Protein labs keep asking us for a throwaway spin filter: pour in about 4 mL of dilute sample, spin it, and pipette out a small concentrate, with everything above 30 kDa kept. I'd like our own 4 mL centrifugal filter unit in the 15 mL conical tube format. Figure on 500,000 a year, at a factory cost of about €1.80 with the membrane included. We're an injection moulder and buy membrane in. Assembly gets two people on one shift, 230 days a year, and glue and solvents are banned from the clean room.

It has to drop into the rotors and racks people already own: 17.2 mm holes, 24 mm apart, with 125 mm from the tip to the lid. Expect up to 4,000 g in swinging buckets and 5,000 g in fixed-angle rotors of 25 to 45 degrees. People overfill, so it should take 5 mL in a swinging bucket, and at least 3.5 mL at any of those angles. The tube needs room for 4.5 mL of filtrate. A spin should take half an hour at most and leave no more than 150 µL. It must never spin dry, though: at least 20 µL has to stay behind, whichever way round someone puts it in.

An ordinary 200 µL tip, about 50 mm long, must reach the last of the concentrate. Some users keep the filtrate, so the filter has to lift out by hand and the same cap has to seal the tube afterwards, in two turns or less with gloves on. They also want to read both volumes off the side, to within 10%. It's used at 0 to 40 °C and may be rinsed with water, buffer or 70% ethanol. Nobody autoclaves it.

## Design

## What the spin does to it

A 5 mL fill stands about 60 mm deep. At 4,000 g that gives 1,000 kg/m³ × 39,240 m/s² × 0.06 m = 2.4 MPa at the bottom. A 45 degree rotor at 5,000 g has a shorter column, about 46 mm, and gives 2.3 MPa. The swinging bucket governs.

The sample and its holder also weigh 4,000 times more. With 5 g of liquid and about 4.5 g of plastic, the holder pushes down with 0.0095 kg × 39,240 = 373 N, taken as 375 N.

Passing 3.9 mL in half an hour is 7.8 mL an hour. Membrane area is therefore the first thing to find room for.

## Finding membrane area in a 17 mm tube

| Layout | Size at the limits | Verdict |
|---|---|---|
| Disc across the bottom | 12.7 mm bore, 1.3 cm² | Needs 6 mL/h per cm²; retained protein settles on it, and it can spin dry |
| One upright panel | 8 mm wide, 1.7 cm² | Needs 4.5 mL/h per cm² |
| Two upright panels, face to face | 3.5 cm² | Needs 2.2 mL/h per cm²; chosen |

Each panel leans 3.5 degrees, so the chamber narrows from 6 mm at its mouth to 2.4 at its floor. The dense layer slides down the membranes into a pocket instead of staying on them.

## A pocket that cannot run dry

The windows start 4 mm above the pocket's floor, and the walls below are solid. In a swinging bucket 4 × 2.7 × 9.6 mm, less the rounded edges, leaves 100 µL.

In an angle rotor the liquid's surface lies parallel to the spin axis. The worst case is 25 degrees with a panel outward: a wedge of ½ × 4 × 1.6 × 9.6 = 31 µL remains. With a panel sideways, a square-ended window would leave only about 20 µL. Tapering its foot at 45 degrees to a round tip raises that to roughly 55 µL.

## Holding a membrane against 2.4 MPa

| Fixing | Consequence | Verdict |
|---|---|---|
| Sleeve clamping two gaskets | Three more pieces a unit, and the sleeve takes width from the chamber | Too much labour and cost |
| Panels butt-welded to the body | 1.85 MPa on 267 mm² pulls each weld with about 490 N | Loaded in the direction that peels it |
| Body moulded round the panels | Resin hooks over their flanks and ends | Chosen; no glue |

Each membrane is heat-sealed to a support plate, and the body's resin then buries its border. The plate has seven grooves 0.4 mm wide and a gutter 0.5 wide, which the membrane can bridge. Three 1 mm outlets and an air bleed open in the gutter's floor.

The body holds the plate along lines about 8.5 mm apart. Near the top, 2.0 mm of plate is left between groove and flute. At 1.5 MPa the bending moment is 1.5 × 8.5²/8 = 13.5 N mm per mm, and the stress 6 × 13.5/2.0² = 20 MPa, about half of ABS's yield. The pressure rises towards the foot, so the plate thickens from 2.2 to 3.2 mm.

## Where the 375 N goes

Hanging the holder on the tube's rim is the obvious way. But the rim has to seal against the cap with and without the holder, and a flange on it would shift the seal's height by its own thickness.

So the insert stands on a 45 degree ledge inside the tube, which also centres it. Foot and ledge overlap from 12.7 to 13.8 mm diameter. Less two drain notches, that is 21 mm², or 18 MPa. Polypropylene yields near 30 at room temperature, and lower at 40 °C. Just below the ledge the tube's wall is 1.7 mm thick, with 79 mm² of section, so this load puts under 5 MPa on it.

Filtrate runs down outside the insert and through the notches. The flange carries none of this load. It stands 1.5 mm clear of the rim, as a grip.

## Stacking the height

The ledge at 52.5 mm leaves 5.1 mL beneath it. The insert adds 68 mm, and its rim ends 3 mm above the tube's. Clearance, liner and cap add 0.3 + 0.9 + 1.1, for 122.8 mm in all.

The insert holds 5.8 mL to the brim. At 25 degrees the surface drops 27 mm across the bore, which empties half a cylinder of that height, 1.7 mL, and leaves 4.1.

## One cap, two rims

A flat liner would meet the insert first and leave the tube open. The liner is therefore a cup. Its skirt reaches past the insert and is squeezed 0.6 mm on the tube's rim, 12.5% of its height, whether the insert is there or not. A bead inside is drawn to close the insert's mouth and hold it down. Its squeeze is only 0.3 mm, so the moulded spread of insert and tube must be added up, and the bead made taller if they can use that up.

Filling the tube displaces air, which must get back above the sample. One gap in the bead, 0.8 × 0.3 mm when closed, lets it over the insert's rim, inside the outer seal.

The thread is 18.6 × 2 with two starts, so 5 mm of thread opens in 1.25 turns. A single start would need 2.5.

## Six moulds' worth of decisions, less one

The two plates are identical and share a mould, so five moulds make everything except the membrane.

| Piece | Count | Material | Process | What it asks of the shape |
|---|---|---|---|---|
| Tube | 1 | Medical PP | Injection moulded, gated at the tip | Tapered bore, ledge facing the mouth, gate scar in a dimple |
| Insert body | 1 | Clear ABS | Injection moulded round both panels | Tapered core, openings behind the plates so the mould can hold them |
| Support plate | 2 | ABS | Injection moulded | Shallow grooves along the face, straight holes |
| Membrane | 2 | PES, 30 kDa | Bought, die-cut | A sealing border all round |
| Cap | 1 | HDPE | Injection moulded, unscrewing core | Ribs along the draw, 1 degree of draft |
| Liner | 1 | TPE | Injection moulded | No seam across a sealing face |

Body and plates share a resin so that they fuse. Without autoclaving there is no need to pay for polycarbonate. The volume marks are 0.15 mm deep and moulded in. Their numbers and ink aren't in the model yet; the ink must be free of solvents, and its time counted in the assembly.

## Order of assembly

1. Heat-seal a membrane to each plate.
2. Set two panels in the mould, mould the body round them, and test with air.
3. Lower the insert into the tube.
4. Snap the liner into the cap and screw the cap on.

## Check against the brief

| Target | Verdict |
|---|---|
| 17.2 mm holes, 24 mm apart | Met: barrel 16.9 at most; caps of 21.5 leave 2.5 between them |
| 125 mm to the lid | Met: 122.8 |
| 5 mL in a bucket, 3.5 mL at an angle | Met: 5.8 to the brim; 4.1 at 25 degrees, the worst angle |
| 4.5 mL of filtrate | Met: 5.1 below the ledge. At 25 degrees, filtrate reaches the insert's foot on the outer side from about 3.4 mL |
| 20 to 150 µL left | Met by geometry: about 30 at worst, 100 upright |
| Everything above 30 kDa kept | Not shown: the membrane's rating is nominal, and proteins just above it can partly pass. Retention to be tested, with a tighter membrane if too much is lost |
| Half an hour | To be tested with real samples |
| 4,000 and 5,000 g | Worked stresses are within yield at room temperature; to be tested. The ledge's 18 MPa must be checked against the chosen polypropylene at 40 °C, and the overlap widened if need be. I expect 20 to 25 MPa locally at the chamber's corners and the notches |
| 200 µL tip reaches the bottom | Slot is 2.4 mm wide at the floor, 67 mm down. The pipette's nose must follow about 17 mm into the 12.8 mouth; to be tested on common pipettes |
| Filter lifts out, same cap seals | Lifts by its flange; the skirt's squeeze is the same either way. Leak test to do |
| Two turns, gloved | Turns met: 1.25. Closing torque, estimated at 400 N mm, to be tested |
| Volumes within 10% | Marks are placed from the rooms' volumes; moulded spread to be tested. At 0.1 mL, 10% is about 0.4 mm of height, a mark's own width, so that mark should be thinner |
| 0 to 40 °C, rinses | To be tested, ethanol on the clear ABS above all |
| Two people, one shift | Two people at 7 working hours give 50,400 s for 2,174 units, or 23 s each; to be tested |
| €1.80 | Not costed. One mould for both plates, no gaskets or sleeve, and ABS serve it |

Two weak spots remain. The membrane's seal depends on the body's resin potting its border cleanly, hence the air test on every insert. The air gap may let sample creep out if a filled unit is laid down, so it should be kept upright. A smaller gap has still to be tried, for both leaks and venting.

design.py (build123d, millimetres) builds the pieces and their assembly, and ends with product, the parts list, where each made piece names the folder of its shop programs. Its other words: bodies: what moves as one, the first standing still; joins: how the copies of a body hold; joints: a tree, each at 0 in the pose drawn; after: joints that move first; holds_by: the pair that keeps a setting, or hand, or load; lifts_off: kept on by its weight, or free to be pulled out; stops: copies that meet at the end of a range; order: each copy with the way it comes from, and how far; show: about six seconds of the product at work; stands: false if it is held, hung or bolted down; mounted: what a wall, door or bench holds; comes_out: pulls right out; tube: a soft hose that may be pinched shut; carries: the load of its use; yearly: how many are made in a year; spec: the ratings, loads, sizes and flows of such a product.

FILE: design.py
"""4 mL centrifugal filter unit, 30 kDa: a filter insert with two membranes in a capped 15 mL conical tube."""
from math import radians, sqrt, tan

from build123d import *


# Tube: barrel and cone fit a rotor or rack for the standard "tube 15"
TUBE_L, TUBE_D = 117.5, 16.9
CONE_D, CONE_L, CONE_BLEND = 15.8, 22.5, 8
TIP_D, TIP_R, TIP_FLOOR, TIP_BORE = 6.2, 1.6, 1.4, 4.4
DIMPLE_D, DIMPLE_DEPTH = 2.4, 0.3  # sinks the gate's scar
CONE_BORE, CONE_BORE_Z = 12.3, 20
LEDGE_Z, LEDGE_BORE, SEAT_BORE = 52.5, 12.7, 14.1  # the ledge takes all the insert's spin load; its 45 degree slope centres the foot
MOUTH_BORE, MOUTH_LEAD, NECK_D = 15.3, 0.5, 17.3
THREAD_D, PITCH, STARTS, THREAD_Z, THREAD_L = 18.6, 2, 2, 110.7, 5

# Cap and liner
CAP_D, CAP_H, CAP_R, CAP_DRAFT, CAP_MOUTH = 21.5, 12.5, 2.2, 1, 19.2
BAND_H, RIBS, RIB_R, RIB_H, RIB_SET = 1, 48, 0.75, 0.3, 0.05  # the ribs stand on a plain band, just inside it
CAP_TOP, CEILING_R = 1.1, 0.5
RETAINER_D, RETAINER_H = 17.8, 0.3  # the ring that the liner snaps behind
LINER_D, LINER_BORE, LINER_H, LINER_TOP = 18.4, 16.1, 4.8, 0.9  # a cup that reaches over the insert's flange
LINER_SQUEEZE = 0.6  # its skirt seals on the tube's rim, with or without the insert
BEAD_D, BEAD_W, BEAD_H, BEAD_FLANK = 14, 1, 0.6, 65  # holds the insert down and closes its mouth
VENT_W = 0.8  # one gap in the bead lets the tube's air over the insert's rim, inside the seal

# Insert body: heights from its foot; the membranes face +-X and the scale -Y
INSERT_L, FLANGE_D, FLANGE_T, FLANGE_R = 68, 15.7, 1.5, 0.3  # the flange stands clear of the rim, as a grip for finger and nail
BARREL_D, SHOULDER_D, SHOULDER_Z, FILTER_D, FOOT_D = 14.9, 14.2, 28, 14, 13.8
BEZEL_DEPTH = 1.2  # the opening round each plate's back flares at 45 degrees, and leads the shoulder into the tube
NOTCH_X, NOTCH_W = 5.7, 1.6  # filtrate and air pass the ledge here
BORE_D, FLOOR_BORE, FLOOR_Z = 12.8, 12.1, 30.1
FLOOR_SLOPE, RAMP_SLOPE = 5, 60  # the floor falls to the chamber from its sides and its ends
CHAMBER_W, CHAMBER_R, POCKET_W, POCKET_R, POCKET_Z, POCKET_BLEND = 10.2, 1, 9.6, 0.7, 1, 0.5
SEAT_X, LEAN = 1.15, 3.5  # each membrane lies flush in the chamber's wall: its place at the foot, and its lean

# Membrane and support plate: y up from the insert's foot, z outward from the membrane's skin
WINDOW_W, WINDOW_TOP, WINDOW_R = 8, 28.2, 1  # 2 x 1.75 cm2
SILL_Z, SILL_R = 5, 1.5  # the window tapers to a round tip, the dead stop: 0.1 mL upright, 0.03 or more at 25 degrees
MEMBRANE_T, SEAL_W, BEVEL, COVER = 0.25, 0.6, 45, 0.95  # the membrane's border lies on a bevel, under the body's resin
PLATE_W, PLATE_Z, PLATE_L, PLATE_R, PLATE_DRAFT = 9.6, 1.2, 27.8, 1, 1
PLATE_T, PLATE_WEDGE = 3.5, 2  # thickest at the foot, where the pressure is highest
BACK_W, BACK_Z, BACK_L = 6.3, 3, 25.5  # the open, fluted back; the body grips the 45 degree flanks beside it
FLUTES, FLUTE_PITCH, FLUTE_R, FLUTE_DEPTH, FLUTE_SET = 9, 0.65, 0.3, 0.12, 0.3
GROOVES, GROOVE_PITCH, GROOVE_W, GROOVE_DEPTH = 7, 0.85, 0.4, 0.3
GUTTER_W, GUTTER_SET = 0.5, 0.3  # runs round inside the window, narrow enough for the membrane to span
OUTLET_D, OUTLET_X = 1, 2.6  # one outlet at the tip, and one each side for angle rotors

# Scales: mL and height, from the shape of each room; arcs in degrees to each side, with a gap for the number
TICK_W, TICK_DEPTH = 0.4, 0.15
TUBE_MARKS = {2: 27.6, 2.5: 31.7, 3: 35.8, 3.5: 39.9, 4: 43.9, 4.5: 47.9, 5: 51.8}
TUBE_ARC, TUBE_GAP = 55, 9
CONE_MARKS, CONE_ARC = {0.5: 13.8, 1: 19.2}, 15  # at the back
INSERT_MARKS = {0.1: 5, 0.2: 8.3, 0.3: 11.3, 0.5: 16.5, 1: 26.7, 2: 37.1, 3: 45.5, 4: 53.7}
INSERT_ARC, INSERT_GAP, FINE_ARC = 41, 14, 20
FACING = 45

LEAD = PITCH * STARTS
UNDER_FLANGE = INSERT_L - FLANGE_T
LINER_Z = TUBE_L - LINER_SQUEEZE
LENGTH = LINER_Z + LINER_H + CAP_TOP
CAP_Z = LENGTH - CAP_H
CAP_THREAD_FROM, CAP_THREAD_TO = THREAD_Z - CAP_Z, LINER_Z - 2 * RETAINER_H - CAP_Z
APEX_Z = SILL_Z - SILL_R * (sqrt(2) - 1)  # where the window's tapered sides would meet
GUTTER = GUTTER_SET + GUTTER_W / 2  # its middle, from the window's edge
OUTLETS = [(0, SILL_Z + GUTTER), *[(x, APEX_Z + OUTLET_X + GUTTER * sqrt(2)) for x in (-OUTLET_X, OUTLET_X)]]
BACK = Pos(0, 0, PLATE_T) * Rot(-PLATE_WEDGE, 0, 0)
ON_FLOOR = (Align.CENTER, Align.CENTER, Align.MIN)


def slope(angle):
    return tan(radians(angle))


def taper_r(z, z0, d0, z1, d1):
    """Radius at height z of a taper from diameter d0 at z0 to d1 at z1."""
    return (d0 + (d1 - d0) * (z - z0) / (z1 - z0)) / 2


def corner(sketch, x, y):
    return sketch.vertices().sort_by_distance((x, y, 0))[0]


def tick(radius, z, start, end):
    """The groove of one mark, between two angles from -Y."""
    with BuildPart() as groove:
        with BuildSketch(Plane.XZ.rotated((0, 0, start - 90))):
            with Locations((radius, z)):
                Rectangle(2 * TICK_DEPTH, TICK_W)
        revolve(axis=Axis.Z, revolution_arc=end - start)
    return groove.part


def seat(side):
    """A membrane's seat on the insert body: origin at the foot, y up along it, z outward."""
    return Rot(0, 0, 90 * side) * Pos(0, -SEAT_X, 0) * Rot(90 + LEAN, 0, 0)


def tube_room():
    with BuildPart() as room:
        with BuildSketch(Plane.XZ) as half:
            Polygon((0, TIP_FLOOR), (TIP_BORE / 2, TIP_FLOOR), (CONE_BORE / 2, CONE_BORE_Z), (LEDGE_BORE / 2, LEDGE_Z),
                    (SEAT_BORE / 2, LEDGE_Z + (SEAT_BORE - LEDGE_BORE) / 2), (MOUTH_BORE / 2, TUBE_L - 2 * MOUTH_LEAD),
                    (MOUTH_BORE / 2 + MOUTH_LEAD, TUBE_L), (0, TUBE_L), align=None)
            fillet(corner(half, TIP_BORE / 2, TIP_FLOOR), TIP_R / 2)
            fillet(corner(half, CONE_BORE / 2, CONE_BORE_Z), CONE_BLEND)
        revolve(axis=Axis.Z)
    return room.part


def make_tube():
    flank, thread_top = (THREAD_D - TUBE_D) / 4, THREAD_Z + THREAD_L
    cuts = [tube_room()]
    for ml, z in TUBE_MARKS.items():
        arcs = [(-TUBE_ARC, TUBE_ARC)] if ml % 1 else [(-TUBE_ARC, -TUBE_GAP), (TUBE_GAP, TUBE_ARC)]
        cuts += [tick(taper_r(z, CONE_L, CONE_D, THREAD_Z, TUBE_D), z, *arc) for arc in arcs]
    cuts += [tick(taper_r(z, 0, TIP_D, CONE_L, CONE_D), z, 180 - CONE_ARC, 180 + CONE_ARC) for z in CONE_MARKS.values()]
    with BuildPart() as tube:
        with BuildSketch(Plane.XZ) as half:
            Polygon((0, DIMPLE_DEPTH), (DIMPLE_D / 2 - DIMPLE_DEPTH, DIMPLE_DEPTH), (DIMPLE_D / 2, 0), (TIP_D / 2, 0),
                    (CONE_D / 2, CONE_L), (TUBE_D / 2, THREAD_Z - flank), (THREAD_D / 2, THREAD_Z), (THREAD_D / 2, thread_top),
                    (NECK_D / 2, thread_top + flank), (NECK_D / 2, TUBE_L), (0, TUBE_L), align=None)
            fillet(corner(half, TIP_D / 2, 0), TIP_R)
            fillet(corner(half, CONE_D / 2, CONE_L), CONE_BLEND)
        revolve(axis=Axis.Z)
        add(cuts, mode=Mode.SUBTRACT)
    return tube.part


def make_cap():
    ceiling, liner = CAP_H - CAP_TOP, LINER_Z - CAP_Z
    outside = lambda z: CAP_D / 2 - z * slope(CAP_DRAFT)
    with BuildPart() as rib:
        with BuildSketch(Plane.XY.offset(BAND_H)):
            with Locations((outside(BAND_H) - RIB_SET - RIB_R, 0)):
                Circle(RIB_R)
        extrude(amount=CAP_H, dir=(-slope(CAP_DRAFT), 0, 1))
    with BuildPart() as cap:
        Cone(outside(0) - RIB_H, outside(CAP_H) - RIB_H, CAP_H, align=ON_FLOOR)
        with PolarLocations(0, RIBS, start_angle=180 / RIBS):
            add(rib.part)
        with BuildSketch(Plane.XZ) as crown:  # rounds the top edge across the ribs
            Polygon((0, 0), (outside(0), 0), (outside(CAP_H), CAP_H), (0, CAP_H), align=None)
            fillet(corner(crown, outside(CAP_H), CAP_H), CAP_R)
        revolve(axis=Axis.Z, mode=Mode.INTERSECT)
        Cone(outside(0), outside(BAND_H), BAND_H, align=ON_FLOOR)
        with BuildSketch(Plane.XZ) as bore:  # lead-in, thread, retaining ring, liner's seat
            Polygon((0, 0), (CAP_MOUTH / 2, 0), (THREAD_D / 2, CAP_THREAD_FROM), (THREAD_D / 2, CAP_THREAD_TO),
                    (RETAINER_D / 2, liner - RETAINER_H), (RETAINER_D / 2, liner - RETAINER_H / 3), (LINER_D / 2, liner),
                    (LINER_D / 2, ceiling), (0, ceiling), align=None)
            fillet(corner(bore, LINER_D / 2, ceiling), CEILING_R)
        revolve(axis=Axis.Z, mode=Mode.SUBTRACT)
    return cap.part


def make_liner():
    roof = LINER_H - LINER_TOP
    with BuildPart() as liner:
        with BuildSketch(Plane.XZ):  # the bead
            with Locations((BEAD_D / 2, roof - BEAD_H / 2)):
                Trapezoid(BEAD_W, BEAD_H, BEAD_FLANK, rotation=180)
        revolve(axis=Axis.Z)
        Box(LINER_D, VENT_W, LINER_H, align=(Align.MIN, Align.CENTER, Align.MIN), mode=Mode.SUBTRACT)
        with BuildSketch(Plane.XZ) as half:
            Polygon((0, roof), (LINER_BORE / 2, roof), (LINER_BORE / 2, 0), (LINER_D / 2, 0), (LINER_D / 2, LINER_H), (0, LINER_H), align=None)
            fillet(corner(half, LINER_D / 2, LINER_H), CEILING_R)
        revolve(axis=Axis.Z)
    return liner.part


def window(grow=0):
    """The outline of a membrane's open field, grown all round."""
    half, apex, top = WINDOW_W / 2 + grow, APEX_Z - grow * sqrt(2), WINDOW_TOP + grow
    with BuildSketch() as outline:
        Polygon((0, apex), (half, apex + half), (half, top), (-half, top), (-half, apex + half), align=None)
        fillet(corner(outline, 0, apex), SILL_R + grow)
        fillet([corner(outline, x, y) for x in (-half, half) for y in (apex + half, top)], WINDOW_R + grow)
    return outline.sketch


def pad(face_z):
    """The window raised on bevelled sides, from the plate's front to face_z."""
    with BuildPart() as raised:
        with BuildSketch(Plane.XY.offset(COVER)):
            add(window((COVER - face_z) / slope(BEVEL)))
        extrude(amount=face_z - COVER, taper=90 - BEVEL)
    return raised.part


def make_membrane():
    """Drawn as sealed: the heated die lays the border of the flat sheet back on the plate's bevel."""
    field, bed, outline = pad(0), pad(MEMBRANE_T), window(SEAL_W)
    with BuildPart() as membrane:
        extrude(outline, amount=COVER)
        add(field, mode=Mode.INTERSECT)
        add(bed, mode=Mode.SUBTRACT)
    return membrane.part


def plate_blank():
    """A support plate without its grooves, holes and flutes."""
    bed = pad(MEMBRANE_T)
    with BuildPart() as blank:
        with BuildSketch(Plane.XY.offset(COVER)):
            with Locations((0, PLATE_Z + PLATE_L / 2)):
                RectangleRounded(PLATE_W, PLATE_L, PLATE_R)
        extrude(amount=PLATE_T, taper=PLATE_DRAFT)
        with BuildSketch(Plane(BACK * Rot(90, 0, 0))):  # the back and its flanks
            Trapezoid(BACK_W + 2 * PLATE_T, PLATE_T, 45, align=(Align.CENTER, Align.MAX))
        extrude(amount=-INSERT_L, mode=Mode.INTERSECT)
        add(bed)
    return blank.part


def make_support_plate():
    blank, drained, island = plate_blank(), window(-GUTTER_SET), window(-GUTTER_SET - GUTTER_W)
    with BuildPart() as plate:
        add(blank)
        with BuildSketch(Plane.XY.offset(MEMBRANE_T)):  # drain grooves
            with GridLocations(GROOVE_PITCH, 0, GROOVES, 1):
                Rectangle(GROOVE_W, 2 * WINDOW_TOP)
            add(drained, mode=Mode.INTERSECT)
        extrude(amount=GROOVE_DEPTH, mode=Mode.SUBTRACT)
        with BuildSketch(Plane.XY.offset(MEMBRANE_T)):  # the gutter
            add(drained)
            add(island, mode=Mode.SUBTRACT)
        extrude(amount=COVER - MEMBRANE_T, mode=Mode.SUBTRACT)
        with BuildSketch(Plane.XY.offset(COVER)):  # the outlets and the air bleed open in the gutter's floor
            with Locations(*OUTLETS, (0, WINDOW_TOP - GUTTER)):
                Circle(OUTLET_D / 2)
        extrude(amount=PLATE_T, mode=Mode.SUBTRACT)
        with BuildSketch(Plane(BACK * Pos(0, BACK_Z + FLUTE_SET, FLUTE_R - FLUTE_DEPTH) * Rot(-90, 0, 0))):  # flutes
            with GridLocations(FLUTE_PITCH, 0, FLUTES, 1):
                Circle(FLUTE_R)
        extrude(amount=BACK_L - 2 * FLUTE_SET, mode=Mode.SUBTRACT)
    return plate.part


def panel_rooms():
    """What the plates and their membranes take up in the insert body."""
    pieces = plate_blank(), make_membrane()
    return [seat(side) * piece for side in (-1, 1) for piece in pieces]


def sample_room():
    """The reservoir with its sloping floor, and below it the chamber that ends in the pocket."""
    half_x = lambda z: SEAT_X + z * slope(LEAN)
    with BuildPart() as room:
        with BuildSketch(Plane.XZ):
            Polygon((0, FLOOR_Z), (FLOOR_BORE / 2, FLOOR_Z), (BORE_D / 2, INSERT_L), (0, INSERT_L), align=None)
        revolve(axis=Axis.Z)
        for plane, edge, angle in ((Plane.XZ, half_x(FLOOR_Z), FLOOR_SLOPE), (Plane.YZ, CHAMBER_W / 2, RAMP_SLOPE)):
            with BuildSketch(plane):
                Polygon((0, FLOOR_Z), (edge, FLOOR_Z), (BORE_D, FLOOR_Z + (BORE_D - edge) * slope(angle)),
                        (BORE_D, INSERT_L), (0, INSERT_L), align=None)
                mirror(about=Plane.YZ)
            extrude(amount=BORE_D, both=True, mode=Mode.INTERSECT)
        for z, width, radius in ((POCKET_Z, POCKET_W, POCKET_R), (FLOOR_Z, CHAMBER_W, CHAMBER_R)):
            with BuildSketch(Plane.XY.offset(z)):
                RectangleRounded(2 * half_x(z), width, radius)
        loft(ruled=True)
        fillet(room.edges().group_by(Axis.Z)[0], POCKET_BLEND)
    return room.part


def insert_shape():
    """The insert body as its mould forms it, before the plates and membranes take their room."""
    chamfer_h, cuts = (FOOT_D - LEDGE_BORE) / 2, [sample_room()]
    for ml, z in INSERT_MARKS.items():
        radius = taper_r(z, 0, FOOT_D, SHOULDER_Z, FILTER_D) if z < SHOULDER_Z else taper_r(z, SHOULDER_Z, SHOULDER_D, UNDER_FLANGE, BARREL_D)
        arcs = [(-FINE_ARC, FINE_ARC)] if ml < 1 else [(INSERT_GAP, INSERT_ARC)]
        if ml in (1, 2):
            arcs.append((-INSERT_ARC, -INSERT_GAP))
        cuts += [tick(radius, z, *arc) for arc in arcs]
    with BuildPart() as body:
        with BuildSketch(Plane.XZ) as half:  # foot, filter section, reservoir and flange
            Polygon((0, 0), (LEDGE_BORE / 2, 0), (FOOT_D / 2, chamfer_h), (FILTER_D / 2, SHOULDER_Z), (SHOULDER_D / 2, SHOULDER_Z),
                    (BARREL_D / 2, UNDER_FLANGE), (FLANGE_D / 2, UNDER_FLANGE), (FLANGE_D / 2, INSERT_L), (0, INSERT_L), align=None)
            fillet([corner(half, BARREL_D / 2, UNDER_FLANGE), corner(half, FLANGE_D / 2, INSERT_L)], FLANGE_R)
        revolve(axis=Axis.Z)
        with BuildSketch(*[Plane(seat(side) * BACK * Pos(0, BACK_Z + BACK_L / 2, -BEZEL_DEPTH)) for side in (-1, 1)]):  # the bezels
            Rectangle(BACK_W, BACK_L - 2 * BEZEL_DEPTH)
        extrude(amount=PLATE_T, taper=-45, mode=Mode.SUBTRACT)
        with BuildSketch():  # the notches
            with GridLocations(2 * NOTCH_X + NOTCH_W, 0, 2, 1):
                Rectangle(NOTCH_W, NOTCH_W)
        extrude(amount=BACK_Z, mode=Mode.SUBTRACT)
        add(cuts, mode=Mode.SUBTRACT)
    return body.part


def make_insert_body():
    shape, panels = insert_shape(), panel_rooms()
    with BuildPart() as body:
        add(shape)
        add(panels, mode=Mode.SUBTRACT)
    return body.part


FACE = Rot(0, 0, FACING)
INSERT = Pos(0, 0, LEDGE_Z) * FACE

if __name__ == "__main__":
    membrane, plate = make_membrane(), make_support_plate()
    assembly = Compound(children=[
        FACE * make_tube(),  # Tube-1
        INSERT * make_insert_body(),  # Insert body-1
        *[INSERT * seat(side) * membrane for side in (-1, 1)],  # Membrane
        *[INSERT * seat(side) * plate for side in (-1, 1)],  # Support plate
        Pos(0, 0, LINER_Z) * make_liner(),  # Liner-1
        Pos(0, 0, CAP_Z) * make_cap(),  # Cap-1
    ])

UP, DOWN = [0, 0, 1], [0, 0, -1]
THREAD = {"d": THREAD_D, "pitch": PITCH, "starts": STARTS}
NECK_THREAD = {"male": True, **THREAD, "from": [0, 0, THREAD_Z], "to": [0, 0, THREAD_Z + THREAD_L]}
CAP_THREAD = {"male": False, **THREAD, "from": [0, 0, CAP_THREAD_FROM], "to": [0, 0, CAP_THREAD_TO]}
SEALING = 360 * LINER_SQUEEZE / LEAD  # degrees in which the liner bears on the rim
OPEN = 360 * THREAD_L / LEAD  # the cap leaves its thread
AWAY = 360 * round((INSERT_L + 4 * CAP_H) / LEAD)  # the free cap stands clear of the lifted insert and the fingers
CAP_GRIP = {"grip": "Cap-1", "at": [CAP_D / 2 - RIB_H, 0, CAP_Z + CAP_H / 2]}
CAP_ACT = {"joint": "cap", **CAP_GRIP, "hold": "Tube-1", "by": [["Liner-1", "Tube-1"], ["Liner-1", "Insert body-1"], ["Cap-1", "Tube-1"]], "source": "worked"}
INSERT_ACT = {"joint": "insert", "grip": "Insert body-1", "at": [FLANGE_D / 2, 0, LEDGE_Z + INSERT_L - FLANGE_T / 2], "hold": "Tube-1", "by": [], "source": "worked"}
ROTOR_ACT = {"mate": "tube 15 hole", **CAP_GRIP, "by": [], "source": "worked"}
ROTOR_DEPTH, REACH = 100, INSERT_L - POCKET_Z  # the tube into its hole; a pipette tip into the pocket

product = {
    "name": "4 mL centrifugal filter unit, 30 kDa",
    "yearly": 500000,
    "pieces": {
        "Tube": {"folder": "tube", "material": "PP medical", "finish": "clear", "threads": [NECK_THREAD]},  # natural PP is slightly milky
        "Insert body": {"folder": "insert_body", "material": "ABS", "finish": "clear"},
        "Support plate": {"folder": "support_plate", "material": "ABS", "finish": "#98a5a9 plastic"},
        "Membrane": {"bought": "PES ultrafiltration membrane 30 kDa, die-cut", "material": "PES", "finish": "#bcc5cb plastic", "grams": 0.03},
        "Cap": {"folder": "cap", "material": "HDPE", "finish": "#059650 plastic", "threads": [CAP_THREAD]},
        "Liner": {"folder": "liner", "material": "TPE", "finish": "white plastic"},  # a soft polyethylene elastomer
    },
    "bodies": {"tube": ["Tube-1"], "cap": ["Cap-1", "Liner-1"],
               "insert": ["Insert body-1", "Membrane-1", "Membrane-2", "Support plate-1", "Support plate-2"]},
    "joins": [["Liner-1", "Cap-1", "snap"],
              # Heat-sealed round its border, skin to the sample: the plate's melt fills the backing and the pores
              *[[f"Membrane-{n}", f"Support plate-{n}", "weld"] for n in (1, 2)],
              # The body's melt fuses with the plates, hooks over their flanks and ends, and pots each membrane's border and cut edge
              *[["Insert body-1", f"{piece}-{n}", "overmould"] for piece in ("Support plate", "Membrane") for n in (1, 2)]],
    "joints": [
        # The thread ends at OPEN, after 1.25 turns; beyond that the cap is free, and a hand lifts it off without turning it
        {"name": "cap", "type": "screw", "on": "tube", "moves": "cap", "at": [0, 0, THREAD_Z], "axis": UP, "pitch": LEAD,
         "starts": STARTS, "range": [0, AWAY], "comes_out": True, "holds_by": ["Liner-1", "Tube-1"]},
        {"name": "insert", "type": "slide", "on": "tube", "moves": "insert", "at": [0, 0, LEDGE_Z], "axis": UP,
         "range": [0, INSERT_L], "comes_out": True, "lifts_off": True, "after": {"cap": AWAY}},
    ],
    "stops": [{"joint": "insert", "at": 0, "between": ["Insert body-1", "Tube-1"]},
              {"joint": "cap", "at": 0, "between": ["Liner-1", "Insert body-1"]}],  # as the liner's skirt is squeezed on the tube's rim
    "order": [
        {"put": ["Tube-1"]},
        {"group": "insert", "steps": [
            *[step for n, side in ((1, -1), (2, 1)) for step in (
                {"group": f"panel {n}", "steps": [{"put": [f"Support plate-{n}"]},
                                                  {"put": [f"Membrane-{n}"], "from": [-side, -side, 0], "travel": 5}]},
                {"put": [f"@panel {n}"], "from": [side, side, 0], "travel": 10})],
            {"put": ["Insert body-1"], "from": UP, "travel": SHOULDER_Z + 2}]},  # moulded round the two panels
        {"put": ["@insert"], "from": UP, "travel": INSERT_L + 2},
        {"group": "cap", "steps": [{"put": ["Cap-1"]}, {"put": ["Liner-1"], "from": DOWN, "travel": CAP_H}]},
        {"put": ["@cap"], "from": UP, "travel": CAP_H},  # screwed on
    ],
    "show": [{"move": {"cap": OPEN}, "seconds": 1}, {"move": {"cap": AWAY}, "seconds": 0.8},
             {"move": {"insert": INSERT_L}, "seconds": 1.3}, {"move": {"insert": 0}, "seconds": 1.3},
             {"move": {"cap": OPEN}, "seconds": 0.8}, {"move": {"cap": 0}, "seconds": 1}],
    "stands": False, "mounted": ["Tube-1"],  # it only sits loose in a rotor or rack, on its cone
    "carries": [{"on": ["Insert body-1"], "newtons": 375}],  # 5 mL and the insert itself at 4,000 g
    "spec": {
        "size": [CAP_D, CAP_D, LENGTH], "grams": 12,
        "mates": [["Tube-1", "tube 15"]],
        "wetted": ["Insert body-1", "Membrane-1", "Membrane-2", "Support plate-1", "Support plate-2", "Tube-1", "Liner-1"],
        "meets": ["water", "ethanol"], "range_c": [0, 40], "rcf": 5000,  # at a fixed angle; 4,000 in a swinging bucket
        "loads": [{"in": "Insert body-1", "bar": 24},  # in the pocket; the round reservoir sees 13 at most
                  {"on": "Support plate-2", "newtons": 500, "way": [1, 1, 0]}],  # a mean of 18.5 bar on one plate
        "flows": [{"of": "water", "in": (INSERT * seat(1) * Pos(*OUTLETS[0], (MEMBRANE_T + COVER) / 2)).position, "out": [0, 0, CONE_L]},
                  {"of": "air", "in": [0, 0, CONE_L], "out": [0, 0, TUBE_L]}],
        "acts": [
            {"act": "screw cap open", "from": 0, "to": OPEN, **CAP_ACT, "curve": [[0, 200], [SEALING / 2, 55], [SEALING, 10], [OPEN, 5]]},
            {"act": "screw cap close", "from": OPEN, "to": 0, **CAP_ACT, "curve": [[OPEN, 5], [SEALING, 10], [SEALING / 2, 110], [0, 400]]},
            {"act": "tube into hole", "from": ROTOR_DEPTH, "to": 0, **ROTOR_ACT, "curve": [[ROTOR_DEPTH, -0.15], [0, -0.15]]},
            {"act": "tube from hole", "from": 0, "to": ROTOR_DEPTH, **ROTOR_ACT, "curve": [[0, 0.15], [ROTOR_DEPTH, 0.15]]},
            {"act": "pipette from pocket", "mate": "tip 200", "from": 0, "to": REACH, "grip": "Tube-1", "at": [TUBE_D / 2, 0, CAP_Z - CAP_H],
             "by": [], "source": "worked", "curve": [[0, 0], [REACH - 0.5, 0], [REACH, 0.5]]},
            {"act": "lift insert out", "from": 0, "to": INSERT_L, **INSERT_ACT, "curve": [[0, 0.04], [INSERT_L, 0.04]]},
            {"act": "lower insert in", "from": INSERT_L, "to": 0, **INSERT_ACT, "curve": [[INSERT_L, -0.04], [0, -0.04]]},
        ],
    },
}
